This comes out of my visit to a rental firm that hires packing machines to warehouses by the week. They want a battery-driven stretch wrapper that drives itself round a standing pallet load, run by people who had five minutes' instruction.

**Work.** Loads from 600 × 600 to 1,200 × 1,000 mm, up to 2,000 mm high, wrapped from within 100 mm of the floor. Standard film: 500 mm high, 76 mm core, up to 300 mm across and 20 kg, with the pull adjustable up to 100 N. Travel at 55 m/min or more. 40 loads on a charge, recharged overnight from 230 V. Their spares are 24 V; rated motor power is 320 W in all.

**Place.** Smooth level concrete indoors, 5 to 40 °C, dusty, with doors 2,400 mm high. Pallet trucks will shove it: allow 1 kN sideways on the low body.

**Transport.** One driver makes it ready for a van with 2,400 × 1,400 mm of floor and 1,300 mm of height, using no more than 150 N of hand force. A stacker lifts it, with forks 120 × 45 mm at 360 mm centres. At most 300 kg without film. One person must be able to push a dead unit away.

**Safety.** EN 415-6 applies. Anyone in its path must meet nothing hard before it has stopped, and a falling film carriage must be caught.

**Business.** 500 a year, among the 5,000 or so wrappers we build. They would pay about €7,500, so it should cost us near €3,000. We have the usual machine builder's shop for cutting, forming, welding, machining, coating and wiring. Outside we can call on foundries, moulders, thermoformers, section rollers, extruders, and makers of springs, rubber and circuit boards.

The designer's answer:

**What pulls on it**

Three loads shape this machine: film pulling at 2 m height, a 20 kg roll hanging behind the mast, and hirers who treat it badly. I let the film brake reach 120 N, to have something over the 100 N asked. All this acts behind and above the rear axle, so the steered front wheels want to lift. Weight at the front is therefore useful, within the 300 kg.

**Following the load**

The machine must find its way round any load. A steering motor with distance sensors would do it, but travel needs 220 W and the lift 100 W, which already uses the 320 W. It would also cost a third drive. So the load steers. A tension spring turns the front wheels toward it, and a feeler wheel on an arm, 760 mm from the kingpin, pushes them straight again. Along a face the spring gives about 35 N m. The feeler's lever is then 760 × sin 26.5° = 339 mm, so it presses with 103 N. A damper slows the spring's stroke toward the load. The corners of a 600 mm load need about 38° of steering, and the right lock is at 50°.

The kingpin turns in two 6206 bearings whose middles are 30 mm apart. If the front wheels carry 1 kN and skid at a friction of 0.6, the moment is 600 N × 0.249 m = 149 N m, which with the 600 N itself puts 5.3 kN on the lower bearing. The folded mast adds (139 + 160) / 0.59 = 507 N to the front wheels, which makes it 8 kN. Their static rating is about 11 kN.

Only the left rear wheel is driven, since two driven wheels would need a differential or a second motor. The worm gear motor gives 0.66 × 46.6 × 0.7 = 21.5 N m; I count on 21, which is 140 N at the 150 mm wheel radius. Rolling resistance at 1% of 2.7 kN is 27 N; with 100 N of film that makes 127 N. At the full 120 N of film the motor runs slightly above its rating, within its 60 N m peak. At the 45° left lock the turning centre lies 284 mm outside the driven wheel, so 140 N still turns the machine with 40 N m. Each wheel shaft runs in two 6204s, and the tyre's middle is only 6 mm outboard of the outer one's middle.

**A mast for a door and a van**

The carriage travels 1,700 mm. Its slide sits low, so the roll rises past the mast: the film covers 51 to 2,251 mm from a mast only 2,081 mm high. With the beacon that is 2,154 mm, which passes the door but not the van.

A lift-off mast would put over 70 kg in the driver's hands. Instead the mast folds forward on a 16 mm pin at hood height, with its foot, the lift drive and the lowered carriage as counterweight. It weighs on the stops with about 160 N m, which is 103 N at the top, 1.56 m from the pin. There is no strut: with the film roll taken off, starting it takes about 139 N m, and past some 40° the driver has to hold it back. If let go it crashes down: damped gas springs, still to be sized and found room for between mast, cheeks and hood, must help start it and then let it sink slowly. In use two M8 screws draw it onto a seat and an M10 ties each side.

The mast is a lipped channel, 195 × 180 mm, of 3 mm S355. Two folded halves welded together would pull out of line, and the slide's rollers have only 0.5 mm of play. So it is punched in the coil and cold-rolled without a weld. The long hole rows for the catch rack are drilled after rolling, because rolling shifts their pitch.

A 100 W motor with a self-locking 65:1 worm drives an 08B chain. It gives 0.6 × 65 × 0.45 / 0.0305, or about 570 N; I estimate 464 N with the heaviest roll. If the chain goes slack, a sprung pawl drops into a rack of 30 mm pitch. Two aluminium guards narrow the slot to 11 mm, less than a finger.

**Film pull without a motor**

Powered stretching would save film but costs a drive. I use a rubber-covered roller with a friction disc. The knob's spring gives at most 195 N. The lever raises that by 103/42 to 478 N, and the lining turns it into about 4.8 N m, or 120 N at the 40 mm roller radius. The knob's stud then meets the head plate, so nobody can lock the brake. Two idlers increase the film's wrap.

**Frame, skin and batteries**

At 500 a year the frame is S235, cut by laser (the thick deck by plasma), folded, welded and powder-coated; casting patterns would earn nothing on flat walls. The deck is 25.4 mm plate and the bulkhead 12.7 mm, mainly to hold the front wheels down. Lithium cells would be lighter, but I would have to replace their weight with more steel. So two 12 V 60 Ah lead-acid batteries stand low, ahead of the rear axle.

Two folded channels, 140 × 60 mm inside, take the stacker's forks from the rear and carry the battery tray. The carriage has to be raised first. If it can't be, folding the mast swings it clear of the left opening.

Shafts and bearing housings are turned. The ABS hood is vacuum-formed over one tool, because an injection tool of that size would never pay. The small control panel is moulded. Wheels, gear motors, wheel brake, switches, charger and damper are bought.

**Stopping for people**

A spring-steel hoop with a foam safety edge runs round the front. From the foam's nose to the tiller's clevis is 346 mm; foam and band take up 45 of these, which leaves the hoop 301. Both rear wheels are braked, as one alone would slew the machine. I estimate 160 to 200 mm of stopping distance from 50 m/min, but 270 to 338 from the motor's top speed of 65. So the controller holds it to 58 m/min, from which it takes up to 200 × (58/50)² = 269 mm to stop. A hoop 100 mm shorter would fall 68 mm short of that.

Stop button, bumper, foot pad under the carriage and brake release feed a two-channel safety relay.

**Cables, assembly and service**

The carriage's leads run in an energy chain inside the mast. The mast's own cables have a slack loop at the fold, and the tiller's leads are tied to the front axle on the kingpin's axis, where steering only bends them. Most small plugs of one pin count fit each other's sockets, so those leads are labelled. Swapped limit switches would bar the wrong direction, so limit and safety plugs must be keyed, each to its own socket. The battery's control lead has a plug of its own.

The frame is welded and coated first. Then come steering, bumper and rear axle. The mast is built up lying on trestles, pinned in and screwed to its seat, and the carriage is bolted to its slide. Electrics, batteries, hood and tiller close the job. For service the tiller goes down and the hood opens on folding stays.

**Against the brief**

- Load height and film start: met, 2,251 mm for 2,000 and 51 for 100.
- Smallest load: lock met, 50° against 38°; following to be tested, also round the largest, 1,200 × 1,000 mm.
- Roll: met. At 300 mm across it clears the rear wall by 7 mm and the brake roller by 26.
- Film pull: 120 N by calculation. I estimate that it takes 178 N to tip the machine with the roll at the top; both to be tested. A snagged film is a miss: it can tip the machine, as the drive peaks at 60 / 0.15 = 400 N. A sensor on an idler must stop travel when the film stops; its seat, lead and delay are to be worked out. Whether the film stretches enough meanwhile to stay below the 178 N is to be tested.
- Speed: met, 412°/s on a 300 mm wheel is 65 m/min; held to 58, it still runs at 58 × 285/300 = 55 on a tyre worn to 285 mm.
- Nothing hard before it stops: missed. Straight ahead I expect it to hold, with 301 mm of hoop for a stop of up to 269; stops measured on a dusty floor must show whether that is enough. But neither the feeler nor the body's outermost corners, 20 mm outside the hoop, have a safety edge. People must be kept off the floor round the load. Feeler and corners need contact edges, their depth to be worked out.
- 40 loads: to be tested. About 20 A for 150 s is 20 Wh a load, and 70% of 1,440 Wh gives 50.
- Overnight charge: met, 42 Ah at 8 A takes a little over 5 h, and some hours more as the current tapers off.
- 24 V and 320 W: met, two 12 V batteries in series and 220 + 100 W.
- Door: met, 2,154 of 2,400 mm with the carriage down.
- Van: met, 2,132 × 1,261 × 1,048 mm folded, of 2,400 × 1,400 × 1,300, with the tiller laid down and turned aside.
- Hand force: missed with a full roll, which weighs 196 N and has to be lifted off first. A cap must keep it on the spindle while folding, with gas springs strong enough for both. The lying roll then loads the spindle's M10 stud with 196 N × 0.256 m = 50 N m, and more on the road, for which the stud must be checked. For the mast I estimate 118 N to start it, held 1.7 m up, and 103 N at its top when folded; to be tested. The side screws are tightened to 50 N m, so a wrench 350 mm long to the middle of its grip goes with the machine: 50 / 0.35 = 143 N.
- Forks: they fit, with 9 mm or more at each side; how the folded machine balances on them is to be tested. The channels end 371 mm ahead of the rear axle, and its centre of gravity, still to be worked out, must lie behind that.
- Mass: met. I budget 225 kg; the thick plates and second brake may bring it to 258, of 300 allowed.
- Dead unit: both drive and brake have hand releases; the push is to be tested.
- 1 kN shove, carriage catch and EN 415-6: to be tested.
- 5 to 40 °C and dust: not shown. The batteries' capacity at 5 °C and the motors' heat at 40 °C must be worked out, and the film brake tried in dust.
- Five minutes' instruction: to be tried with the firm's customers.
- Cost: not costed; all parts and work must be priced against the €3,000 before release. Load-steering, one driven wheel, the friction film brake, lead-acid batteries, the folded frame and the formed hood all serve it.

**Falling mast, bare corners**

The model that follows doesn't yet have the mast's gas springs, the film roll's cap, the film sensor, the keyed limit and safety plugs or the contact edges for feeler and corners. All of them hold up its release.

design.py (build123d, millimetres) builds the pieces and their assembly, and ends with product, the parts list, where each made piece names the folder of its shop programs. Its other words: bodies: what moves as one, the first standing still; joins: how the copies of a body hold; joints: a tree, each at 0 in the pose drawn; stops: copies that meet at the end of a range; loops: pins that close a linkage; couples: gears, screws, belts and cables; followers: pushed along until they touch; rolls: how it runs on the floor; springs: their two ends; cables: drawn only; order: each copy with the way it comes from, and how far; show: about six seconds of the product at work; along: threaded on before the wire is fixed; carries: the load of its use; yearly: how many are made in a year; spec: the ratings, loads, sizes and flows of such a product; drives: what moves each axis; tools: tool points with their payload. Part 1 of 6:

FILE: design.py
"""Self-propelled pallet stretch wrapper.

The origin is on the floor under the middle of the rear axle; +x points to the rear and +y to the load.
"""
import functools
import math
from itertools import accumulate

from build123d import *


def sin(degrees):
    return math.sin(math.radians(degrees))


def cos(degrees):
    return math.cos(math.radians(degrees))


def tan(degrees):
    return math.tan(math.radians(degrees))


def polar(radius, degrees, centre=(0, 0)):
    return (centre[0] + radius * cos(degrees), centre[1] + radius * sin(degrees))


def heading(a, b):
    return math.degrees(math.atan2(b[1] - a[1], b[0] - a[0]))


def apex(a, b, from_a, from_b):
    """The point at those distances from a and b, on the left of the line between them."""
    base = math.dist(a, b)
    return polar(from_a, heading(a, b) + math.degrees(math.acos((from_a ** 2 + base ** 2 - from_b ** 2) / (2 * from_a * base))), a)


def bolt_circle(d, count, first=45, centre=(0, 0)):
    return [polar(d / 2, first + 360 * k / count, centre) for k in range(count)]


def grid(us, vs):
    return [(u, v) for u in us for v in vs]


# ---------------------------------------------------------------- sizes
T1, T2, T3, T5, T6, T8, T10, T13, T25 = 1.21, 1.9, 3.04, 4.76, 6.35, 7.94, 9.53, 12.7, 25.4  # stock sheet and plate
BEND_R = {T1: 5, T2: 2, T3: 4, T5: 6, T6: 11}
SIDES = (-1, 1)  # left, right
STANDING = (Align.CENTER, Align.CENTER, Align.MIN)
BEARINGS = {"6204": (20, 47, 14, 28.6), "6206": (30, 62, 16, 40.2), "6001": (12, 28, 8, 17.1), "6901": (12, 24, 6, 15.8)}  # ISO 15: bore, outside, width; the inner ring's outside
PITCH = {3: 0.5, 4: 0.7, 5: 0.8, 6: 1, 8: 1.25, 10: 1.5, 12: 1.75}
TAP_DRILL = {3: 2.5, 4: 3.3, 5: 4.2, 6: 5, 8: 6.8, 10: 8.5, 12: 10.2}
KEY_DEPTH = {4: 2.5, 5: 3, 6: 3.5}
SLIP, TIGHT, SNUG = 0.05, 0.01, 0.02  # off a shaft that slides in its bore; on a bearing's journal (k6) or off a small one's housing (M6); off a large one's (N7)
EASY, NIP = 0.02, 0.5  # off a journal on which a still inner ring slides (g7); a journal ends so much short, so that its screw clamps rings and spacer
CLINCH = {4: (5.4, 0.9, 7.9, 2), 6: (8.7, 0.9, 11, 4), 10: (14, 2.2, 17.4, 7.5)}  # self-clinching nuts: hole, shank, body, its height
UP, DOWN, LEFT, RIGHT, FORE, AFT = (0, 0, 1), (0, 0, -1), (0, -1, 0), (0, 1, 0), (-1, 0, 0), (1, 0, 0)

# Chassis
BODY_HALF, BODY_FRONT, BODY_REAR = 345, -400, 165
FLOOR_Z, DECK_Z = 32, 255
FLOOR_TOP, REAR_WALL_X = FLOOR_Z + T5, BODY_REAR - T3
BULKHEAD_X, DECK_LOW = -384, DECK_Z - T25  # deck and bulkhead are thick, so that the steered wheels stay down against mast, roll and film
BAY_FRONT, WALL_TOP = BULKHEAD_X + T13, 247
WALL_Y = 272  # outer face of the wheel walls
WALL_IN = WALL_Y - T6
FORK_Y, FORK_W, FORK_H = 181, 140, 60  # fork openings
FORK_TOP = FLOOR_TOP + FORK_H + T3
DECK_NOSE, NOSE_R, NOSE_ARC, FLANK_R, FLANK_ARC = -652, 420, 30, 270, 51.8
TILLER_WAYS, STRIP_WAY, WALL_GROMMET, EARTH_STUD, BRACE_X = grid((-197, -223), [212]), (305, 160), (-345, 228), (-92, 225), -155
CLIP_HOLE, CLIP_DEPTH, CLIP_STEM, CLIP_H, TILLER_LEAD, DECK_CLIPS = 6.5, 8.5, 7, 7.5, 4.5, grid([-480], (-150, -40))  # push-in ties for the two leads to the tiller

# Rear axle
AXLE_Z, WHEEL_D, ARCH_R = 150, 300, 153
TYRE_Y, WHEEL_W, HUB_Y, REAR_RIM, HUB_WEB = 280, 58, 310, 230, 8
DISC_D, DISC_T, DISC_Y = 280, 4, 347  # the disc ends 10 inside the tread, which flattens by 3 and wears
DISC_SCREWS = bolt_circle(90, 3, 90)
AXLE_HOUSING_Y, AXLE_HOUSING_L, AXLE_FLANGE, AXLE_SPIGOT = 267, 40, 8, 58
AXLE_FLOAT = 0.4  # the outboard bearing stops on the spacer, with its outer ring so far off the housing's shoulder
AXLE_SCREWS = bolt_circle(75, 4)
DRIVE_SHAFT_Y, DRIVE_BOX_W = 205, 86
DRIVE_WORM, DRIVE_OUTPUT_Y, DRIVE_MOTOR_L, DRIVE_BOX_TOP, ENCODER_L, FREEWHEEL_X = -40, 178, 170, 52, 12, 17
DRIVE_MOTOR = (DRIVE_WORM, DRIVE_BOX_W / 2 - WALL_IN, AXLE_Z + DRIVE_BOX_TOP + 10 + ENCODER_L)
WHEEL_KEY_Y, DRIVE_KEY_Y, KEY_L = 324, 240, 22
WHEEL_BRAKE_D, WHEEL_BRAKE_BORE, WHEEL_BRAKE_L, WHEEL_BRAKE_WAY = 190, 100, 44, (-74, AXLE_Z)  # in the right wheel's dish
STATOR_SCREWS, ROTOR_SCREWS, ROTOR_Y = bolt_circle(172, 4), bolt_circle(90, 3, 30), TYRE_Y + WHEEL_W - HUB_WEB
RELEASE_SWING, RELEASE_T, LATCH_R, LATCH_PIN, LATCH_STROKE = 20, 4, 175, 5, 5  # an index plunger holds the brake's lever thrown

# Steering; its sizes are measured from the kingpin with the wheels straight
KINGPIN_X, STEERED, RIGHT_LOCK = -590, 27, 50  # the corners of a 600 x 600 load take 38 degrees to the right; a buffer on the bulkhead keeps the feeler off the side plate
LEFT_LOCK = 45  # the turning centre stays 284 outside the driven wheel, which gives 40 N m about it
FRONT_D, FRONT_W, FRONT_Y, FRONT_RIM, FRONT_AXLE_D = 200, 50, 118, 126, 26
YOKE_TOP, YOKE_HALF, YOKE_L = 212, 100, 110
KING_LOW, KING_TOP, KING_FLANGE, KING_BODY = 226, 272, 8, 74
KING_SCREWS = bolt_circle(92, 4)
KING_FLATS, KING_END = 20, 28  # flats, crank and stops bear the 180 N m at which a hand on the tiller drags the front wheels sideways
CRANK_R, CRANK_HALF, CRANK_SET, STOP_R = 90, 18, 42, 85  # the crank is turned so that the spring pulls square on it round a corner
CRANK_Z = KING_TOP + T3  # a shim on the inner ring holds the crank clear of the outer one
CRANK_TOP, STOP_D, STOP_HOLE, STOP_L = CRANK_Z + T10, 22, 22.225, 55  # the hole is a 7/8 in drill's
STOP_LEAD = math.degrees(math.asin((CRANK_HALF + STOP_D / 2) / STOP_R))
LEFT_STOP, RIGHT_STOP = polar(STOP_R, CRANK_SET + LEFT_LOCK + STOP_LEAD, (KINGPIN_X, 0)), (315, 213)  # a pin in the deck, a buffer on the bulkhead
BUFFER_D, BUFFER_H = 30, 30
SPRING_ANCHOR, SPRING_WAY, POST_NECK, POST_H = (-437, -237), -75, 47, 50.5
SPRING_Z, EYE_BOLT_L, EYE_REACH = CRANK_TOP + POST_NECK, 90, 20  # the spring is hooked on slack at right lock, then drawn up 47 by its eye bolt
DAMPER_R, DAMPER_SET, DAMPER_ANCHOR = 52, -85, (-396, -100)  # let go anywhere, the steering reaches its buffer with 1.2 J, the feeler at 0.6 m/s
DAMPER_D, DAMPER_ROD, DAMPER_STROKE, DAMPER_OUT, DAMPER_NECK, DAMPER_PIN = 19, 8, 80, 245, 16, 12  # tube, rod, stroke, eye to eye when out, eye to tube, the pins' length

# Tiller
TILLER_X, TILLER_W, TILLER_D, TILLER_WALL, TILLER_CORNER = -201, 50, 30, 2, 6
TILLER_FOOT, TILLER_KNEE, TILLER_R, TILLER_BEND, TILLER_RUN = 219, 528, 370, 60, 310
PIVOT_X, PIVOT_Z, CLEVIS_LOW, CLEVIS_TOP, CLEVIS_REACH = -191, 174, 148, 322, 57
REST_R, REST_WAY, CLEVIS_HEEL = 58, 60, PIVOT_X + 64  # the rest pin carries the spring, whose arm shrinks as the tiller comes down
REST_PIN, DRAWBAR_PIN, CROSS_PIN_D = polar(REST_R, REST_WAY, (PIVOT_X, PIVOT_Z)), (35, 164), 10
LUG_Y, CLEVIS_HALF = 15, TILLER_W / 2 + T5
TILLER_CREST = polar(TILLER_R, 180 - TILLER_BEND, (TILLER_X + TILLER_R, TILLER_KNEE))
TILLER_TOP = Pos(TILLER_CREST[0], 0, TILLER_CREST[1]) * Rot(0, TILLER_BEND - 90, 0)  # +x along the top run
GRIP_AT, GRIP_D, GRIP_HOLE, GRIP_L, GRIP_SLEEVE = 266, 22, 22.225, 220, 80  # the hole is a 7/8 in drill's
TILLER_BUTTONS = (170, 235)  # along the top run

# Feeler
FEELER_R, FEELER_AHEAD, ARM_SKEW = 760, 26.5, 8  # the right rear wheel passes the corners of a 600 x 600 load at 90 mm
FEELER_D, FEELER_W, FEELER_Z, FEELER_RIM = 300, 64, 44, 156
ARM_W, ARM_H, ARM_WALL, ARM_CORNER, ARM_NOSE, ARM_END, ARM_LAP = 50, 40, 3, 5, 30, 300, 80
ARM = Pos(*polar(FEELER_R, 90 + FEELER_AHEAD)) * Rot(0, 0, 270 + FEELER_AHEAD + ARM_SKEW)  # on the feeler's axis, +x inward along the arm
ROOT_TOP = YOKE_TOP + T10
ARM_Z = ROOT_TOP + ARM_H / 2
ROOT_BOW = polar(405, 125)  # the root bows forward round the side plate's corner
ROOT_NOSE = [polar(y, 90 + RIGHT_LOCK, polar(BULKHEAD_X - BUFFER_H - KINGPIN_X, RIGHT_LOCK)) for y in (290, 360)]  # the edge that meets the buffer squarely
ARM_SCREWS = [(-36, 42), (36, 42), (0, 62)]
SLEEVE_D, SLEEVE_Z, SLEEVE_L, CLAMP_Z, CLAMP_L = 38, 211, 76, 276, 16
HUB_Z, FEELER_SHIM = FEELER_Z + (FEELER_W - FRONT_W) / 2, 1
FEELER_DOWN, FEELER_UP = 20, SLEEVE_Z - HUB_Z - FRONT_W - FEELER_SHIM  # the sleeve's foot stops the shim, so the wheel still turns clear of the arm
FEELER_PIN_D, FEELER_PIN_TOP, COLLAR_Z, COLLAR_D, COLLAR_H = 22, 377, SLEEVE_Z + SLEEVE_L + FEELER_DOWN, 36, 14

# Bumper
BUMPER_X, BUMPER_R, BUMPER_SPLAY, BUMPER_END = -880, 280, 5.5, -420
BUMPER_Z, BUMPER_H, FACING_T, BAND_H = 78, 100, 44, 90
ROD_Y, ROD_D, BUMPER_TRAVEL = 305, 16, 15
TAB_X, TAB_W, TAB_SCREWS = BUMPER_END - T5 - T1, 34, [(0, -32), (0, 32)]
GUIDE_X, GUIDE_L, GUIDE_D = -386, 160, 25
BUSH_D, BUSH_L, BUSH_FLANGE = 18, 7.5, 1
ROD_END = GUIDE_X + GUIDE_L + BUSH_FLANGE
SWITCH_REACH, SWITCH_PITCH, SWITCH_T = 30, 20, 16  # limit switch: pressed plunger to screws, screw pitch, thickness
SWITCH_TRAVEL, SWITCH_SPARE, SWITCH_SET = 4, 1.5, 3  # it trips at half its pressed travel; travel left over; setting each way
STRIKER_D, STRIKER_NECK, STRIKER_LAND, STRIKER_SLOPE, STRIKER_L = 26, 15, 14, 30, 28
BUMPER_SWITCH_X, BUMPER_SWITCH_Z = ROD_END + 23 - SWITCH_T / 2, BUMPER_Z + STRIKER_D / 2 + SWITCH_REACH
STRIP_R, STRIP_T, STRIP_H = BUMPER_R - 12, 8, 60  # the contact chain under the facing's skin opens at 20 N, from any side
SWITCH_SCREWS = (-SWITCH_PITCH / 2, SWITCH_PITCH / 2)
TILLER_SWITCH, LUG_CLIP = (CLEVIS_HEEL + SWITCH_REACH, 188), (-100, 158)  # on the right drawbar lug; the clevis holds it pressed within 15 degrees of upright

# Mast
MAST_FRONT, MAST_REAR, MAST_HALF, MAST_LOW, MAST_TOP, MAST_CORNER, SLOT_HALF = -5, 190, 90, 40, 2081, 8, 30
MAST_MID, MAST_IN, FRONT_IN, LIP_IN = (MAST_FRONT + MAST_REAR) / 2, MAST_HALF - T3, MAST_FRONT + T3, MAST_REAR - T3
FOLD, FOLD_PIN_D = (-45, 525), 16  # the whole mast swings here; its foot, the lift drive and the carriage are its counterweight
CHEEK_IN = MAST_HALF + T8  # room for the lift's bearings to swing past
CHEEK_Y = CHEEK_IN + T5
HINGE_HALF, HINGE_TOE, HINGE_LOW, HINGE_TOP = CHEEK_IN - 1.5, 21, FOLD[1] - 80, FOLD[1] + 30
FOLD_STOP, FOLD_STOP_SIZE = (FOLD[0] - 16, FOLD[1] - HINGE_TOE), (20, 30)  # its upper rear corner
SEAT_Z, SEAT_H, FOOT_GROMMET, LOOM_GROMMET = 355, 44, (-12, 412), (-74, 275)
HINGE_YS = (-42, 42)
SIDE_LOCK = (125, 122)  # an M10 screw ties each side wall to its cheek; under 120 N of film pull at the top the mast then bears 40 MPa, the screw 3.3 kN
HINGE_SCREWS, LOCK_SCREWS = grid(HINGE_YS, (HINGE_LOW + 14, HINGE_TOP - 14)), grid(HINGE_YS, [SEAT_Z])
CAP_X = 98
CAP_BOLT, CAP_SCREW = (CAP_X, MAST_TOP - 15), (CAP_X, MAST_TOP - 37)
BEACON, BEACON_FOOT, SIREN = (48, 0), 18, (120, 38)
BEACON_SCREWS = [(BEACON[0], y) for y in (-20, 20)]
DUCT_X, DUCT_Y, FRONT_DUCT, DUCT_L, DUCT_ZS = 66, MAST_IN - 8, (FRONT_IN + 8, FOOT_GROMMET[0]), 560, (590, 1400)
RACK_LOW, RACK_PITCH, RACK_RUNG, RACK_SLOTS = 161, 30, 10, 58  # the fall catch's ladder inside the left lip
RACK_W, RACK_SLOT_Y, RACK_SLOT_W, RACK_SCREW_Y = 31, -51, 13, -39
RUNG_ZS = [RACK_LOW + RACK_RUNG / 2 + k * RACK_PITCH for k in range(RACK_SLOTS + 1)]
RACK_ZS, GUARD_ZS = RUNG_ZS[1::8], RUNG_ZS[4::10]  # eight M5 bear 60 kN; the catch strikes with about 12
RACK_HOLE = 5.8  # ISO 273 coarse for M5, at every screw that passes the lip into the rack; round, so that all bear the strike
GUARD_GAP, GUARD_W, GUARD_Y = 11, 46, 42  # two strips narrow the slot to less than a finger

# Lift
STROKE = 1700
CHAIN_PITCH, TEETH, CHAIN_ROLLER, CHAIN_INNER, CHAIN_OUTER, CHAIN_PLATE = 12.7, 15, 8.51, 7.75, 14.5, 11.8  # ISO 606 08B-1
PITCH_R = CHAIN_PITCH / 2 / sin(180 / TEETH)
CHAIN_X, CHAIN_Y, LIFT_Z = 98, -34, 165
CHAIN_LINKS, CHAIN_PIN_D, CHAIN_BETWEEN = 304, 4.45, 11.4  # with the anchor, which stands for one inner link; an even number needs no cranked link
CHAIN_SPAN = (CHAIN_LINKS - TEETH) / 2 * CHAIN_PITCH
IDLER_Z = LIFT_Z + CHAIN_SPAN
LIFT_BOX_Y, LIFT_BOX_W, LIFT_BOX_HALF, LIFT_WORM, LIFT_BOX_SCREWS = 15, 58, 38, 30, (-16, 16)
LIFT_OUTPUT_Y, LIFT_MOTOR_D, LIFT_MOTOR_L, LIFT_FLANGE = LIFT_BOX_Y - LIFT_BOX_W / 2 - 1, 66, 130, 6
SPROCKET_HUB, SPROCKET_KEY_Y, SPROCKET_SCREW = 18, CHAIN_Y + 6, 13
LIFT_SPACER = (15.4, 17, 40.5)  # bore, outside and length of the tube between the gearbox and the right bearing
LIFT_MOTOR = (CHAIN_X - LIFT_BOX_HALF - LIFT_FLANGE - ENCODER_L, LIFT_BOX_Y, LIFT_Z + LIFT_WORM)
MOTOR_WINDOW, MOTOR_WINDOW_SIZE = (LIFT_BOX_Y, LIFT_Z + 13), (72, 110, 8)
BRACKET_W, BRACKET_SCREWS = 44, [(LIFT_BOX_Y + dy, 100) for dy in (-12, 12)]
TOP_HUB, TENSIONER_TOP, TENSIONER = 18, 58, (50, 75, 10, 56)  # the angle bar's legs, wall and length
TENSIONER_HEEL, TENSION_XS = TOP_HUB / 2 + TENSIONER[2], (-20, 20)
GUIDE_ROLLER_D, GUIDE_ROLLER_W, SLIDE_Y, STUD_L, STUD_WASHER = 40, 15, 56, 12, 1.6
SLIDE_OUT, SLIDE_FRONT, SLIDE_REAR = SLIDE_Y + T6, MAST_FRONT + 8, MAST_REAR - 10
ROLLER_PLAY, ROLLER_FLOAT = 0.5, 0.15  # the play at each track takes the mast's 0.3 and its coat, so nothing is set; the overhung carriage keeps the rollers on one side
GUIDE_ROLLERS = grid((FRONT_IN + ROLLER_PLAY + GUIDE_ROLLER_D / 2, LIP_IN - ROLLER_PLAY - GUIDE_ROLLER_D / 2), (88, 332))
SIDE_ROLLER_D, SIDE_ROLLER_W, SIDE_COLLAR, SIDE_REACH, SIDE_ROLLER_ZS = 26, 10, 1.5, 74, (126, 294)
SIDE_ROLLER_Y = MAST_IN - ROLLER_PLAY - SIDE_ROLLER_D / 2
SLIDE_LOW, SLIDE_TOP = FLOOR_TOP + BUFFER_H, MAST_TOP - BUFFER_H - STROKE
NECK_X, NECK_W, NECK_H = 168, 56, 80
NECK_ZS = (SLIDE_LOW + NECK_H / 2, SLIDE_TOP - NECK_H / 2)
NECK_SCREWS = grid((-16, 16), NECK_ZS)
LIMIT_X, RAMP_Z, RAMP_W, RAMP_T = 122, 285, 20, 20
RAMP_X = LIMIT_X - SWITCH_REACH - RAMP_W / 2
RAMP_SCREWS = [(RAMP_X, RAMP_Z + dz) for dz in (-14, 14)]
NECK_WAY, WAY_D = (0, 258), 14  # for the carriage's cables
DRAG_Y, DRAG_D, DRAG_R, DRAG_OFF, DRAG_SCREWS = 20, 15, 28, 17, (28, 42)  # energy chain: its lane, depth, bend, and distance from the faces that carry its ends
DRAG_MOVING_Z, DRAG_FIXED_Z, TROUGH_L = 300, 1170, 600
TIE_X = FRONT_IN + 2 * DRAG_R
LIMIT_ZS = (RAMP_Z - 10, RAMP_Z + STROKE + 10)  # each trips 11 before its buffer, and the ramp can run past it
PAWL, PAWL_Y, PAWL_TIP, CATCH_HUB, CATCH_AXLE_D = (151, 240), 0.5 - SLIDE_Y, (28, -70), (18, 13), 12.7
PAWL_CLEAR, PAWL_HORN, CATCH_STOP_SIZE = ROLLER_PLAY + 0.25, (-10, 66), (13, 40)  # engaged, the tip stays clear of the mast's lip, and the horn's corner stands here, on its stop
PAWL_SWING = math.degrees(math.asin((LIP_IN - PAWL_CLEAR - PAWL[0]) / math.hypot(*PAWL_TIP)) - math.atan2(PAWL_TIP[0], -PAWL_TIP[1]))
CATCH_ARM = PAWL[0] - CHAIN_X - PITCH_R
PAWL_HOOK, PAWL_STOP, SPRING_HOOK = (PAWL[0], PAWL[1] + CATCH_ARM), (107, PAWL[1] + 15), (31, PAWL[1] + CATCH_ARM)
LIFT_BUFFER_X = 171

# Film carriage
BACK_X, BACK_DEPTH, CARRIAGE_Y, CARRIAGE_HALF = 208, 42, 10, 55
BASE_TOP, HEAD_Z, HEAD_TOP, HEAD_REAR = 44, 581, 641, 420
HEAD_FLOOR, HEAD_HALF, LEVER_HALF, COVER_HALF = HEAD_Z + T5, 44, CARRIAGE_HALF - T5 - 0.5, CARRIAGE_HALF + T2
HEAD_SCREWS = grid([CARRIAGE_Y + dy for dy in (-30, 30)], (600, 627))
COVER_R = 4
COVER_SCREW, PAD_T, VENT_XS = (238, 627), 14, range(260, 321, 15)
CARRIAGE_DUCT = (BACK_X + T5 + 5, 48)
ROLL, ROLL_D, ROLL_H, ROLL_Z, CORE_D, CORE_OUT = (322, -200), 218, 500, 50, 76, 90
SPINDLE_D, SPINDLE_L, SPOOL_D, SPOOL_WALL, SPOOL_SEAT, RING_H = 25, 420, 40, 3, 35, 32
SPOOL_L, TOMMY_D, TOMMY_Z = SPINDLE_L - 2 * RING_H - 1, 8, SPINDLE_L - 70
ROLLER, ROLLER_D, ROLLER_TUBE, ROLLER_WALL, ROLLER_Z, ROLLER_L = (272, CARRIAGE_Y), 80, 70, 3, 49, 520
PLUG_D, PLUG_L, PLUG_SUNK = 65, 15, 5
IDLERS, IDLER_D, SHIM_T, IDLER_FLOAT = [(386, -22), (402, 42)], 30, 2, 0.8
CUP_D, CUP_FLANGE, CUP_DEPTH = 34, 4, 6  # bearing cups
CUP_SCREWS = bolt_circle(46, 3, 0)
BRAKE_DISC_D, DISC_HUB, BRAKE_FACE, LINING_T, BRAKE_KEY_Z = 72, 15, 607, 3, 598
DISC_SEAT, HEAD_PLUG_Z = HEAD_FLOOR + CUP_FLANGE, ROLLER_Z + ROLLER_L - PLUG_SUNK - PLUG_L
PLATE_TOP, LEVER_Z, LEVER_PIVOT, LEVER_END = BRAKE_FACE + LINING_T + T5, 616, (230, 596), 376
LEVER_TOP, BRAKE_PEGS = LEVER_Z + T5, [(0, -25), (0, 25)]
KNOB_X, KNOB_Z, KNOB_STUD, SPRING_TOP = 333, 654, 65, 650.5
KNOB_IN = 360 * (KNOB_Z - KNOB_STUD - HEAD_FLOOR) / PITCH[8]  # then the stud meets the head plate, so that the brake can't be locked
CAM_Z, CAM_D, CAM_FLAT, CAM_X, CAM_SHAFT, CAM_END = 606, 24, 8.5, 362, 12, 434
BLOCK_X, BLOCK_L, BLOCK_W, BLOCK_H = 380, 30, 40, 35
RELEASE_X, RELEASE_SCREW = BLOCK_X + BLOCK_L + 0.1, 17
BLOCK_SCREWS = [(BLOCK_X + BLOCK_L / 2, CARRIAGE_Y + dy) for dy in (-13, 13)]
PHOTOCELL, PHOTOCELL_PITCH = (236, 540), (-19, 19)
PHOTOCELL_SCREWS = [(PHOTOCELL[0], PHOTOCELL[1] + dz) for dz in PHOTOCELL_PITCH]

# Hood: x at the rim, half width, shoulder height, crown height, shoulder blend, half width and rise of the spine (a scoop at the nose)
HOOD_ROWS = [
    (-655, 48, 300, 304, 16, 20, 0),
    (-649, 84, 322, 332, 26, 36, 0),
    (-636, 130, 337, 356, 36, 70, -4),
    (-612, 187, 348, 381, 46, 112, -19),
    (-578, 239, 359, 405, 56, 130, -13),
    (-530, 288, 372, 429, 64, 125, -3),
    (-470, 325, 388, 451, 68, 95, 0),
    (-415, 342, 402, 464, 66, 110, 9),
    (-360, 345, 416, 473, 60, 135, 13),
    (-260, 345, 437, 484, 52, 160, 17),
    (-150, 345, 454, 491, 45, 178, 21),
    (-50, 345, 464, 492, 42, 188, 23),
    (30, 345, 470, 489, 42, 190, 17),
    (62, 345, 469, 486, 42, 190, 11),
    (87, 345, 468, 483, 42, 190, 0),
    (112, 345, 466, 482, 42, 190, 0),
    (135, 342, 460, 472, 42, 190, 0),
    (153, 329, 445, 456, 38, 190, 0),
    (160, 306, 420, 430, 30, 190, 0),
]
HOOD_NOSE, HOOD_TAIL = HOOD_ROWS[0][0], HOOD_ROWS[-1][0]
HOOD_WALL, HOOD_LEAN, NOSE_RAKE, TAIL_RAKE, RIM_GAP = 3, 7, 8, 4, 0.1
NOTCH_X, NOTCH_HALF, NOTCH_R = -100, 112, 55
NOSE_FACE = Plane((HOOD_NOSE, 0, DECK_Z), x_dir=(0, -1, 0), z_dir=(-cos(NOSE_RAKE), 0, sin(NOSE_RAKE)))
BACKING_V, BACKING_SIZE = 21, (78, 34)
HOOD_SCREWS = grid((-24, 24), (BACKING_V - 9, BACKING_V + 9))
HOOD_PIVOT, KNUCKLE_L, KNUCKLE_W, KNUCKLE_H, PIVOT_WASHER = (-674, DECK_Z - 12.5), 52, 60, 25, 4
HOOD_HINGE_HALF = KNUCKLE_W / 2 + PIVOT_WASHER + 0.5 + T3  # the washers keep the knuckle clear of the hinge's bends
HINGE_EYE = NOSE_FACE.to_local_coords(Vector(HOOD_PIVOT[0], 0, HOOD_PIVOT[1]))
KNUCKLE_TOE = (DECK_NOSE - KNUCKLE_L - HOOD_PIVOT[0], KNUCKLE_H / 2)
STAY_FOOT, STAY_HEAD, STAY_Y, STAY_BLOCK = (-330, 303), (-333, 343), 314, (30, 50)  # a folding stay on each side wall carries the open hood
STAY_L, STAY_W, STAY_T, STAY_PIN, STAY_RIVET, STAY_TAIL = 270, 18, 2.5, 3, 6, 35  # each arm; the pins' length; knee and stop rivets, and their distance
STAY_SPAN = 2 * STAY_L * math.cos(math.asin((STAY_W + STAY_RIVET) / 2 / STAY_TAIL) / 2)
STAY_KNEE = apex(STAY_HEAD, STAY_FOOT, STAY_L, STAY_L)
HOOD_OPEN = heading(HOOD_PIVOT, apex(HOOD_PIVOT, STAY_FOOT, math.dist(HOOD_PIVOT, STAY_HEAD), STAY_SPAN)) - heading(HOOD_PIVOT, STAY_HEAD)

# Panel; y is measured up from PANEL_Z
PANEL_Z, PANEL_TOP, PANEL_CHIN, PANEL_FOOT, PANEL_HALF, PANEL_ARCH = 1200, 253, -130, -240, 77, 12
PANEL_DEPTH, PANEL_TIP, PANEL_TILT, PANEL_DRAFT, PANEL_EDGE, PANEL_WALL = 34, 16, 4, 3, 8, 3
PANEL_FACE = Pos(0, 0, PANEL_DEPTH + PANEL_TOP * tan(PANEL_TILT)) * Rot(-PANEL_TILT, 0, 0)
PANEL_SCREWS = [(x, y, seat) for y, seat in ((226, 27), (-19, 42)) for x in (-59, 59)] + [(0, -226, 27)]
FIELD_HALF, FIELD_TOP, FIELD_FOOT, FIELD_ARCH, FIELD_SAG, FIELD_DEEP = 55, 218, -10, 7, 18, 0.5  # the sunk field round keys, display and selector
GAUGE_LAMP, DISPLAY, DISPLAY_SIZE, SELECTOR, STOP_BUTTON = (0, 183), (2, 123), (32, 20), (0, 12), (0, -102)
ROUND_KEYS, SQUARE_KEYS, BUTTONS = [(39, 150), (39, 107)], [(-19.5, 64), (19.5, 64)], [(x, -52) for x in (-38, 0, 38)]
PANEL_LEDS = [(-40 + 12 * k, y - drop) for y in (155, 110) for k, drop in enumerate((0, 5, 8, 10, 10))] + [(0, 44), (0, 84)]
PANEL_GROMMET, PANEL_POST_D = (DUCT_X, 1222), 7.1

# Electrics
BATTERY_L, BATTERY_W, BATTERY_H, BATTERY_X, BATTERY_GAP = 260, 170, 215, -232, 7
TRAY_TOP, TRAY_RIM, TRAY_NUT_D = FORK_TOP + T3, 32, CLINCH[6][0]
BATTERY_TOP, POLE, POLE_H = TRAY_TOP + BATTERY_H, (100, -58), 16
TIE_RODS = [(BATTERY_X + dx, 0) for dx in (-80, 80)]
WALL_SCREWS = grid((-305, -115), (135, 235))  # the charger on the left wall, the electrics plate on the right
PLATE_X, PLATE_Z = (-325, -95), (120, 350)
POWER_BOARD, POWER_SIZE = (-210, 195), (160, 100)
POWER_HOLES = grid((-75, 0, 75), (-45, 45))
LOGIC_BOARD, LOGIC_SIZE = (MAST_MID, 1320), (80, 130)
LOGIC_HOLES = grid((-35, 35), (-60, 60))
STANDOFF_D, STANDOFF_L, BOARD_T = 4.2, 10, 1.6
PLUG, FUSE, CONTROL_FUSE, CONTACTOR = (-286, 305), (-210, 305), (-210, 273), (-134, 305)
GEAR_PITCH, GEAR_FOOT, PLATE_Y = 56, 5, WALL_IN - T3
GEAR_SCREWS = [(x + s * GEAR_PITCH / 2, z) for x, z in (PLUG, FUSE, CONTROL_FUSE, CONTACTOR) for s in SIDES]
SAFETY_RELAY, RELAY_SIZE, RELAY_PITCH = (-400, 130), (99, 22.5, 105), 112  # on the deck
RELAY_SCREWS = [(SAFETY_RELAY[0], SAFETY_RELAY[1] + s * RELAY_PITCH / 2) for s in SIDES]
POWER_PORTS = {"drive": (-24, 38), "lift": (24, 38), "supply": (60, 38), "control": (73, 34), "coil": (73, 23), "link": (72, -17), "safety": (57, -4), "wheel brake": (59, -13),
               "tiller": (-64, -43), "tiller switch": (-52, -43), "strip": (-41, -43), "right bumper": (-31, -43), "left bumper": (-21, -43), "charger": (-11, -43),
               "brake": (10, -43), "lower limit": (28, -43), "upper limit": (37, -43), "drive encoder": (48, -43), "lift encoder": (60, -43)}
LOGIC_PORTS = {"link": (0, -55), "lamps": (0, 55), "stop": (-33, -45), "buttons": (-33, -28), "selector": (-33, 28), "keys": (-33, 44),
               "photocell": (33, -44), "beacon": (33, -31), "siren": (33, -20), "foot": (33, 14), "display": (33, 44)}

# Springs: wire, outside diameter, active coils, free length, fitted length
CRANK_POST, DAMPER_EYE = [polar(r, a - STEERED, (KINGPIN_X, 0)) for r, a in ((CRANK_R, CRANK_SET), (DAMPER_R, DAMPER_SET))]
SPRINGS = {
    "steering": (5.6, 56, 22.5, 186, math.dist(CRANK_POST, SPRING_ANCHOR)),  # 35 N m along a face, which is 103 N at the feeler; 26 N m round a corner
    "tiller": (3, 21, 50, 180, math.dist(REST_PIN, DRAWBAR_PIN)),  # raises the tiller from 55 degrees; laid right down, its weight wins by 8 N m
    "catch": (1.2, 10, 40, 64, math.dist(PAWL_HOOK, SPRING_HOOK)),  # 43 N against the 13 N of a hanging strand
    "bumper": (2, 24, 5, 50, GUIDE_X - BUSH_FLANGE - BUMPER_END),  # 104 N from both against 33 N of friction
    "brake": (2.5, 20, 4, 37, SPRING_TOP - LEVER_TOP),  # 33 to 195 N, which is 0.8 to 4.8 N m at the roller and 120 N on the film at most
}


# ---------------------------------------------------------------- features that many pieces share
def outline(corners, mode=Mode.ADD):
    """A polygon in the open sketch; a corner (u, v, r) is rounded."""
    face = Face(Wire.make_polygon([c[:2] for c in corners]))
    if face.normal_at().Z < 0:
        face = Face(Wire.make_polygon([c[:2] for c in corners[::-1]]))
    for u, v, radius in (c for c in corners if len(c) == 3):
        face = face.fillet_2d(radius, [face.vertices().sort_by_distance((u, v, 0))[0]])
    return add(face, mode=mode)


def circles(spots, d, mode=Mode.SUBTRACT):
    """Round holes in the open sketch."""
    return add([Pos(*spot) * Face(Wire.make_circle(d / 2)) for spot in spots], mode=mode)


def folded(corners, t):
    """The section of a bent sheet in the open sketch. The corners trace one face, with the metal on their left; (u, v, r) is a rolled corner."""
    points, near, far = [Vector(*c[:2]) for c in corners], [], []
    ways = [(b - a).normalized() for a, b in zip(points, points[1:])]
    for corner, p, before, after in zip(corners, points, [ways[0], *ways], [*ways, ways[-1]]):
        q = p + Vector(0, 0, t).cross(before + after) / (1 + before.dot(after))
        turn, r = before.cross(after).Z, corner[2] if len(corner) == 3 else BEND_R[t]
        radii = ((), ()) if abs(turn) < 1e-6 else ((r + t,), (r,)) if turn > 0 else ((r,), (r + t,))
        near.append((p.X, p.Y, *radii[0]))
        far.append((q.X, q.Y, *radii[1]))
    return outline(near + far[::-1])


def stepped(start, outside, inside=(), edge=0.5):
    """The half section of a turned piece in the open sketch. From z = start, each (diameter, z) runs up to that z; outer corners get a lead-in."""
    def trace(steps):
        return [Vector(d / 2, z) for (d, top), low in zip(steps, [start, *(z for _, z in steps)]) for z in (low, top)]

    points, corners = trace(outside) + trace(inside or [(0, outside[-1][1])])[::-1], []
    for a, p, b in zip([points[-1], *points], points, [*points[1:], points[0]]):
        if p.X > 0 and (p - a).cross(b - p).Z > 0 and min((p - a).length, (b - p).length) > 2.2 * edge:
            corners += [p + (a - p).normalized() * edge, p + (b - p).normalized() * edge]
        else:
            corners.append(p)
    return outline([(p.X, p.Y) for p in corners])


def facing(point, way):
    """A place whose z points along way; its x stays the machine's x where it can."""
    return Location(Plane(point, x_dir=(0, 0, 1) if abs(way[0]) > 0.9 else (1, 0, 0), z_dir=way))


def tapped(place, d, depth):
    """A blind thread in the open part, running down from place."""
    core, drilled = (TAP_DRILL[d]) / 2, depth + 3 * PITCH[d]
    section = Face(Wire.make_polygon([(0, 0, 0), (d / 2, 0, 0), (d / 2, 0, -depth), (core, 0, -depth), (core, 0, -drilled), (0, 0, -drilled - core / tan(59))]))
    return add(place * Solid.revolve(section, 360, Axis.Z), mode=Mode.SUBTRACT)


def clip_hole(place):
    """The blind hole of a push-in cable tie in the open part, running down from place."""
    r, depth = CLIP_HOLE / 2, CLIP_DEPTH
    section = Face(Wire.make_polygon([(0, 0, 0), (r, 0, 0), (r, 0, -depth), (0, 0, -depth - r / tan(59))]))
    return add(place * Solid.revolve(section, 360, Axis.Z), mode=Mode.SUBTRACT)


def keyseat(d, z, width, length):
    """A DIN 6885 keyseat in the open part, on the +x side of a shaft along z."""
    floor = Plane((d / 2 - KEY_DEPTH[width], 0, z), x_dir=(0, 0, 1), z_dir=(1, 0, 0))
    ends = [Solid.make_cylinder(width / 2, d, Plane((way * (length - width) / 2, 0, 0))) for way in SIDES]
    return add(floor * Solid.make_box(length - width, width, d, Plane(((width - length) / 2, -width / 2, 0))).fuse(*ends), mode=Mode.SUBTRACT)


def keyway(d, width):
    """A DIN 6885 keyway through the open part, on the +x side of a bore along z."""
    return add(Solid.make_box(d / 2 + width - KEY_DEPTH[width] + 0.3, width, 400, Plane((0, -width / 2, -200))), mode=Mode.SUBTRACT)


# ---------------------------------------------------------------- chassis
def make_chassis_tub():
    """Floor and both side plates, with a tongue under the mast."""
    with BuildPart() as part:
        with BuildSketch(Plane.YZ.offset(BODY_FRONT)):
            folded([(-BODY_HALF, DECK_Z), (-BODY_HALF, FLOOR_Z), (BODY_HALF, FLOOR_Z), (BODY_HALF, DECK_Z)], T5)
        extrude(amount=MAST_REAR - BODY_FRONT)
        with BuildSketch():
            for s in SIDES:
                outline([(-115, s * 400), (-115, s * WALL_Y, 5), (BODY_REAR, s * WALL_Y), (BODY_REAR, s * (CHEEK_Y + 6)), (200, s * (CHEEK_Y + 6)), (200, s * 400)])
                with Locations((-105, s * FORK_Y)):
                    RectangleRounded(490, FORK_W - 24, 20)  # lets dirt out of the fork channel
            with Locations((60, 0)):
                RectangleRounded(160, 160, 20)  # the lift's gearbox screws are reached through here
            with Locations((-200, 0)):
                RectangleRounded(300, 180, 20)  # airs the batteries
            circles([(LIFT_BUFFER_X, 0)], 8, Mode.ADD)
        extrude(amount=DECK_Z, mode=Mode.SUBTRACT)
        with Locations(*[facing((0, s * BODY_HALF, AXLE_Z), RIGHT) for s in SIDES]):
            Cylinder(ARCH_R, 20, mode=Mode.SUBTRACT)
    return part.part


def make_bulkhead():
    half = BODY_HALF - T5
    with BuildPart() as part:
        with BuildSketch(Plane.YZ):
            outline([(-half, FLOOR_TOP, 10), (half, FLOOR_TOP, 10), (half, DECK_LOW), (-half, DECK_LOW)])
            circles([(s * ROD_Y, BUMPER_Z) for s in SIDES], GUIDE_D + 0.3)
            circles([*TILLER_WAYS, STRIP_WAY], WAY_D)
            circles([RIGHT_STOP], 8)
        extrude(amount=T13)
    return part.part


def make_rear_wall():
    """One side of the tail, with its fork opening."""
    low, high, top = FORK_Y - FORK_W / 2, FORK_Y + FORK_W / 2, FLOOR_TOP + FORK_H
    with BuildPart() as part:
        with BuildSketch(Plane.YZ):
            outline([(CHEEK_Y, FLOOR_TOP), (low, FLOOR_TOP), (low, top, 4), (high, top, 4), (high, FLOOR_TOP), (WALL_Y, FLOOR_TOP),
                     (BODY_HALF, 66), (BODY_HALF, DECK_Z), (CHEEK_Y, DECK_Z)])
        extrude(amount=T3 / 2, both=True)
    return part.part


def make_side_tail():
    """The side plate behind the wheel."""
    with BuildPart() as part:
        with BuildSketch(Plane.XZ):
            outline([(116, 46), (REAR_WALL_X, 66), (REAR_WALL_X, DECK_Z), (116, DECK_Z)])
            circles([(0, AXLE_Z)], 2 * ARCH_R)
        extrude(amount=T5 / 2, both=True)
    return part.part


def make_wheel_wall():
    with BuildPart() as part:
        with BuildSketch(Plane.XZ):
            outline([(BAY_FRONT, FLOOR_TOP), (REAR_WALL_X, FLOOR_TOP), (REAR_WALL_X, WALL_TOP), (BAY_FRONT, WALL_TOP)])
            with Locations((POWER_BOARD[0], 180)):
                RectangleRounded(160, 80, 25, mode=Mode.SUBTRACT)  # bares the charger or the electrics plate to the air of the wheel well
            for spot, size in (((-235, 78), (210, 46)), ((122, 142), (36, 156))):
                with Locations(spot):
                    RectangleRounded(*size, 15, mode=Mode.SUBTRACT)
            circles([(0, AXLE_Z)], AXLE_SPIGOT + 0.3)
            circles([(x, AXLE_Z + z) for x, z in AXLE_SCREWS], 9)
            circles([*WALL_SCREWS, EARTH_STUD], 5)
            circles([WALL_GROMMET], 20)
            circles([WHEEL_BRAKE_WAY], 16)
            circles([(x, AXLE_Z + z) for x, z in STATOR_SCREWS], 6)
        extrude(amount=T6 / 2, both=True)
    return part.part


def make_release_quadrant():
    """Stands on the right wheel wall. The small hole holds the brake released; in the large one its lever floats as the linings wear."""
    on_arc = lambda swing, radius=LATCH_R: polar(radius, 90 - swing, (0, AXLE_Z))
    with BuildPart() as part:
        with BuildSketch(Plane.XZ):
            outline([(0, WALL_TOP), (40, WALL_TOP), (*on_arc(RELEASE_SWING + 5, LATCH_R + 14), 8), (*on_arc(-5, LATCH_R + 14), 8)])
            circles([on_arc(0)], LATCH_PIN + 3)
            circles([on_arc(RELEASE_SWING)], LATCH_PIN + 0.5)
        extrude(amount=T5 / 2, both=True)
    return part.part


def make_side_brace():
    """Ties the side plate to the wheel wall; its horn guides the hood's rim down onto the plate's edge."""
    out = BODY_HALF - T5
    with BuildPart() as part:
        with BuildSketch(Plane.YZ):
            outline([(WALL_Y, WALL_TOP - 30), (out, WALL_TOP - 30), (out, DECK_Z + 6, 20), (out - 12, DECK_Z + 32, 5), (out - 24, DECK_Z + 32, 5), (out - 34, WALL_TOP, 8), (WALL_Y, WALL_TOP)])
        extrude(amount=T5 / 2, both=True)
    return part.part


def make_switch_bridge():
    """Spans the wheel well, and holds a bumper switch over the rod."""
    with BuildPart() as part:
        with BuildSketch(Plane.YZ):
            with Locations((WALL_Y, BUMPER_SWITCH_Z)):
                Rectangle(BODY_HALF - T5 - WALL_Y, 30, align=(Align.MIN, Align.CENTER))
            with Locations(*[(ROD_Y + dy, BUMPER_SWITCH_Z) for dy in SWITCH_SCREWS]):
                SlotCenterToCenter(2 * SWITCH_SET, 5, rotation=90, mode=Mode.SUBTRACT)
        extrude(amount=T5 / 2, both=True)
    return part.part


def make_mast_cheek():
    """Carries the fold's pin, the mast's seat and a side lock; the ear at its front takes the grip of the mast's cables."""
    x, z = LOOM_GROMMET
    ear = [(-55, z + 34, 10), (x - 23, z + 20, 15), (x - 23, z - 20, 15), (-55, z - 34, 10)]
    with BuildPart() as part:
        with BuildSketch(Plane.XZ):
            outline([(-55, FLOOR_TOP), (MAST_REAR - 8, FLOOR_TOP), (MAST_REAR - 8, DECK_Z, 20), (20, 400, 60), (-14, 548, 15),
                     (-72, 548, 22), (-72, 500, 3), (-84, 497, 5), (-84, 465, 15), (-55, 380, 40), *ear])
            outline([(-20, 65, 20), (100, 65, 20), (100, 150, 20), (136, 185, 20), (136, DECK_Z, 20), (-20, DECK_Z, 20)], Mode.SUBTRACT)
            circles([SIDE_LOCK], 11)
            circles([FOLD], FOLD_PIN_D + 0.2)
            circles([LOOM_GROMMET], 32)
        extrude(amount=T5 / 2, both=True)
    return part.part


def make_cheek_boss():
    """Fills the gap between cheek and mast at the side lock."""
    return tube(28, 11, T8)


def make_mast_seat():
    """The upright mast leans on it by its own weight, and two screws draw it tight."""
    with BuildPart() as part:
        with BuildSketch(Plane.YZ):
            with Locations((0, SEAT_Z)):
                Rectangle(2 * CHEEK_IN, SEAT_H)
            circles(LOCK_SCREWS, 10)
        extrude(amount=-T10)
    return part.part


def make_fork_channel():
    half, high = FORK_W / 2 + T3, FORK_H + T3
    with BuildPart() as part:
        with BuildSketch(Plane.YZ):
            folded([(half, 0), (half, high), (-half, high), (-half, 0)], T3)
        extrude(amount=REAR_WALL_X - BAY_FRONT)
    return part.part


def make_battery_tray():
    x, y, rim = BATTERY_L / 2, BATTERY_W + BATTERY_GAP / 2, BEND_R[T3] + T3
    with BuildPart() as part:
        for plane, half, length in ((Plane.YZ, y + rim, x - 5), (Plane.XZ, x + rim, y - 5)):
            with BuildSketch(plane):
                folded([(-half, TRAY_RIM), (-half, 0), (half, 0), (half, TRAY_RIM)], T3)
            extrude(amount=length, both=True)
        with Locations(*[(x - BATTERY_X, y) for x, y in TIE_RODS]):
            Hole(TRAY_NUT_D / 2)
        with BuildSketch():
            with GridLocations(0, BATTERY_W, 1, 2):
                RectangleRounded(BATTERY_L - 60, BATTERY_W - 60, 20)
        extrude(amount=T3, mode=Mode.SUBTRACT)
    return part.part


def make_battery_clamp():
    with BuildPart() as part:
        with BuildSketch():
            RectangleRounded(200, 50, 6)
            circles([(x - BATTERY_X, y) for x, y in TIE_RODS], 6.6)
        extrude(amount=T5)
    return part.part


def deck_edge():
    """The three arcs round the nose, from the right side to the left."""
    hub = (DECK_NOSE + NOSE_R, 0)
    flank = lambda s: [polar(FLANK_R, 180 - s * (NOSE_ARC + FLANK_ARC * f), polar(NOSE_R - FLANK_R, 180 - s * NOSE_ARC, hub)) for f in (0, 0.5, 1)]
    nose = [polar(NOSE_R, 180 + s * NOSE_ARC, hub) for s in (-1, 0, 1)]
    return Wire([Edge.make_three_point_arc(*points) for points in (flank(1)[::-1], nose, flank(-1))])

def make_deck():
    edge, half = deck_edge(), BODY_HALF - T5
    with BuildPart() as part:
        with BuildSketch():
            with BuildLine():
                add(edge)
                Polyline(edge @ 1, (BAY_FRONT, -BODY_HALF), (BAY_FRONT, BODY_HALF), edge @ 0)
            make_face()
            Rectangle(-3 * DECK_NOSE, 2 * half - 2, mode=Mode.INTERSECT)
            circles([LEFT_STOP, DAMPER_ANCHOR], STOP_HOLE)
            with Locations((KINGPIN_X, 0)):
                Circle(KING_BODY / 2 + 1, mode=Mode.SUBTRACT)
                circles(KING_SCREWS, 8)
        extrude(amount=T25, dir=UP)
        for spot in RELAY_SCREWS:
            tapped(Pos(*spot, T25), 4, 9)
        for spot in DECK_CLIPS:
            clip_hole(facing((*spot, 0), DOWN))
    return part.part


def make_spring_rack():
    """Stands on the deck and takes the steering spring's eye bolt; the origin is its hole."""
    foot, low, crown = 35, DECK_Z - SPRING_Z, 13.5
    with BuildPart() as part:
        with BuildSketch(Plane.YZ):
            outline([(-foot, low), (foot, low), (crown, crown, 10), (-crown, crown, 10)])
            circles([(0, 0)], 11)
        extrude(amount=T8)
    return part.part


def make_stay_lug():
    """Stands on the deck's rear corner."""
    x, z = STAY_FOOT
    with BuildPart() as part:
        with BuildSketch(Plane.XZ):
            outline([(BAY_FRONT - 36, DECK_Z), (BAY_FRONT, DECK_Z), (x + 14, z - 1, 9), (x + 1, z + 14, 9)])
            circles([STAY_FOOT], 6)
        extrude(amount=T6 / 2, both=True)
    return part.part


def make_stay_block():
    """Cemented inside the hood's leaning side wall; +x is up, and z = 0 faces the stay."""
    high, long = STAY_BLOCK
    wall = lambda x: BODY_HALF - (STAY_HEAD[1] + x - DECK_Z) * tan(HOOD_LEAN) - HOOD_WALL / cos(HOOD_LEAN) - STAY_Y - STAY_PIN
    with BuildPart() as part:
        with BuildSketch(Plane.XZ):
            outline([(-high / 2, 0), (high / 2, 0), (high / 2, wall(high / 2)), (-high / 2, wall(-high / 2))])
        extrude(amount=long / 2, both=True)
        Hole(3.5)
    return part.part


def make_hood_knuckle():
    with BuildPart() as part:
        with BuildSketch(Plane.XZ):
            with Locations((KNUCKLE_TOE[0] + KNUCKLE_L / 2, 0)):
                Rectangle(KNUCKLE_L, KNUCKLE_H)
            Circle(4.15, mode=Mode.SUBTRACT)
        extrude(amount=KNUCKLE_W / 2, both=True)
    return part.part


def make_hood_hinge():
    """Lies on the hood's nose at z = 0; its ears reach down to the knuckle."""
    half, (_, v, w) = HOOD_HINGE_HALF, HINGE_EYE
    with BuildPart() as part:
        with BuildSketch(Plane.XZ):
            folded([(-half, 30), (-half, 0), (half, 0), (half, 30)], T3)
        extrude(amount=40, both=True)
        with BuildSketch(Plane.YZ):
            outline([(3, -1), (38, -1), (38, w + 10, 8), (v - 10, w + 10, 8), (v - 10, 7.2, 8), (3, 7.2, 1)])
            circles([(v, w)], 8.4)
        extrude(amount=half, both=True, mode=Mode.INTERSECT)
        with Locations(*HOOD_SCREWS):
            Hole(2.75)
    return part.part


def make_hood_backing():
    """Bonded inside the hood's nose, over which it spreads the hinge's load."""
    with BuildPart() as part:
        with BuildSketch():
            with Locations((0, BACKING_V)):
                RectangleRounded(*BACKING_SIZE, 8)
            circles(HOOD_SCREWS, 5)
        extrude(amount=-T5)
    return part.part


# ---------------------------------------------------------------- rear axle
def make_axle_housing():
    _, seat, width, _ = BEARINGS["6204"]
    wall = WALL_Y - AXLE_HOUSING_Y
    with BuildPart() as part:
        with BuildSketch(Plane.XZ):
            stepped(0, [(AXLE_SPIGOT, wall), (96, wall + AXLE_FLANGE), (58, AXLE_HOUSING_L)], [(seat - SNUG, width), (42, AXLE_HOUSING_L - width - AXLE_FLOAT), (seat - SNUG, AXLE_HOUSING_L)])
        revolve(axis=Axis.Z)
        with Locations(*AXLE_SCREWS):
            Hole(4.5)
    return part.part


def ring_spacer(name, span, outside):
    """Between the inner rings of two bearings whose outer faces are span apart, so that no screw is tightened through the balls."""
    bore, _, width, _ = BEARINGS[name]
    with BuildPart() as part:
        with BuildSketch(Plane.XZ):
            stepped(0, [(outside, span - 2 * width)], [(bore + 0.2, span - 2 * width)])
        revolve(axis=Axis.Z)
    return part.part


def make_axle_spacer():
    return ring_spacer("6204", AXLE_HOUSING_L, 27)


def wheel_shaft(inner_end):
    """z = 0 is the inner face of the inner bearing."""
    hub = HUB_Y - AXLE_HOUSING_Y
    with BuildPart() as part:
        with BuildSketch(Plane.XZ):
            stepped(inner_end, [(20 - SLIP, 0)] * (inner_end < 0) + [(20 + TIGHT, AXLE_HOUSING_L), (26, hub), (20 - SLIP, TYRE_Y + WHEEL_W - AXLE_HOUSING_Y - 0.5)])
        revolve(axis=Axis.Z)
        tapped(facing((0, 0, inner_end), DOWN), 8, 19)
        tapped(Pos(0, 0, TYRE_Y + WHEEL_W - AXLE_HOUSING_Y - 0.5), 8, 19)
        keyseat(20, WHEEL_KEY_Y - AXLE_HOUSING_Y, 6, KEY_L)
        if inner_end < 0:
            keyseat(20, DRIVE_KEY_Y - AXLE_HOUSING_Y, 6, KEY_L)
    return part.part


def make_drive_shaft():
    return wheel_shaft(DRIVE_SHAFT_Y - AXLE_HOUSING_Y)


def make_stub_axle():
    return wheel_shaft(0)


def make_wheel_disc():
    with BuildPart() as part:
        Cylinder(DISC_D / 2, DISC_T, align=STANDING)
        with Locations(*[(x, y, DISC_T) for x, y in DISC_SCREWS]):
            CounterSinkHole(2.25, 4.48, counter_sink_angle=90)  # ISO 10642 M4
    return part.part


# ---------------------------------------------------------------- steering, tiller and feeler
def make_kingpin_housing():
    _, seat, width, _ = BEARINGS["6206"]
    deck, top = DECK_Z - KING_LOW, KING_TOP - KING_LOW
    with BuildPart() as part:
        with BuildSketch(Plane.XZ):
            stepped(0, [(KING_BODY, deck), (108, deck + KING_FLANGE), (KING_BODY, top - 1)], [(seat - SNUG, width), (56, top - width), (seat - SNUG, top - 1)])
        revolve(axis=Axis.Z)
        with Locations(*KING_SCREWS):
            Hole(4.5)
    return part.part


def make_kingpin():
    """z = 0 is the yoke's top."""
    seat, end = CRANK_Z - YOKE_TOP - NIP, CRANK_TOP - YOKE_TOP - NIP
    with BuildPart() as part:
        with BuildSketch(Plane.XZ):
            stepped(-6, [(24, 0), (38, KING_LOW - YOKE_TOP), (30 - EASY, seat), (KING_END, end)])
        revolve(axis=Axis.Z)
        with Locations(*[(s * (KING_FLATS / 2 + 5), 0, seat) for s in SIDES]):
            Box(10, 40, 10, align=STANDING, mode=Mode.SUBTRACT)
        tapped(Pos(0, 0, end), 12, 25)
    return part.part


def make_kingpin_spacer():
    return ring_spacer("6206", KING_TOP - KING_LOW, 38)


def make_crank_shim():
    return tube(39, 30.3, T3)


def make_hub_spacer():
    return ring_spacer("6204", FRONT_W, 27)


def make_steering_yoke():
    axle = FRONT_D / 2
    with BuildPart() as part:
        with BuildSketch(Plane.YZ):
            folded([(YOKE_HALF, axle - 28), (YOKE_HALF, YOKE_TOP), (-YOKE_HALF, YOKE_TOP), (-YOKE_HALF, axle - 28)], T6)
        extrude(amount=YOKE_L / 2, both=True)
        with BuildSketch(Plane.XZ):
            for s in SIDES:
                outline([(s * YOKE_L / 2, YOKE_TOP - 45), (s * 22, axle - 28), (s * YOKE_L / 2, axle - 28)])
            circles([(0, axle)], FRONT_AXLE_D + 0.3, Mode.ADD)
        extrude(amount=YOKE_HALF, both=True, mode=Mode.SUBTRACT)
        with Locations((0, 0, YOKE_TOP)):
            Hole(12.15)
            with Locations(*ARM_SCREWS):
                Hole(4.5)
    return part.part


def make_front_axle():
    end = FRONT_Y + FRONT_W - NIP
    with BuildPart() as part:
        with BuildSketch(Plane.XZ):
            stepped(-end, [(20 - EASY, -FRONT_Y), (FRONT_AXLE_D, FRONT_Y), (20 - EASY, end)])
        revolve(axis=Axis.Z)
        for s in SIDES:
            tapped(facing((0, 0, s * end), (0, 0, s)), 8, 19)
        clip_hole(facing((0, -FRONT_AXLE_D / 2, 0), LEFT))
    return part.part


def make_drawbar_lug():
    """Its horn stops the upright tiller, its underside the lowered one."""
    top, under = YOKE_TOP - T6, PIVOT_Z - (PIVOT_X - TILLER_X + TILLER_D / 2)
    face = lambda r: polar(r, REST_WAY, polar(CROSS_PIN_D / 2, REST_WAY - 90, (PIVOT_X, PIVOT_Z)))
    x, z = face(REST_R + 8)
    with BuildPart() as part:
        with BuildSketch(Plane.XZ):
            outline([(x, z, 4), (x + 14, z, 6), (x + 36, top, 6), (50, top), (50, under, 10), (PIVOT_X + 12, under), (PIVOT_X + 2, PIVOT_Z - 22),
                     (PIVOT_X - 22, PIVOT_Z - 22, 21), (PIVOT_X - 22, PIVOT_Z + 22, 21), (*face(28), 6)])
            circles([(PIVOT_X, PIVOT_Z)], BUSH_D)
            circles([DRAWBAR_PIN], CROSS_PIN_D + 0.2)
            circles([LUG_CLIP], CLIP_HOLE)
            with Locations(TILLER_SWITCH):
                circles(grid([0], SWITCH_SCREWS), 4)
        extrude(amount=T8 / 2, both=True)
    return part.part
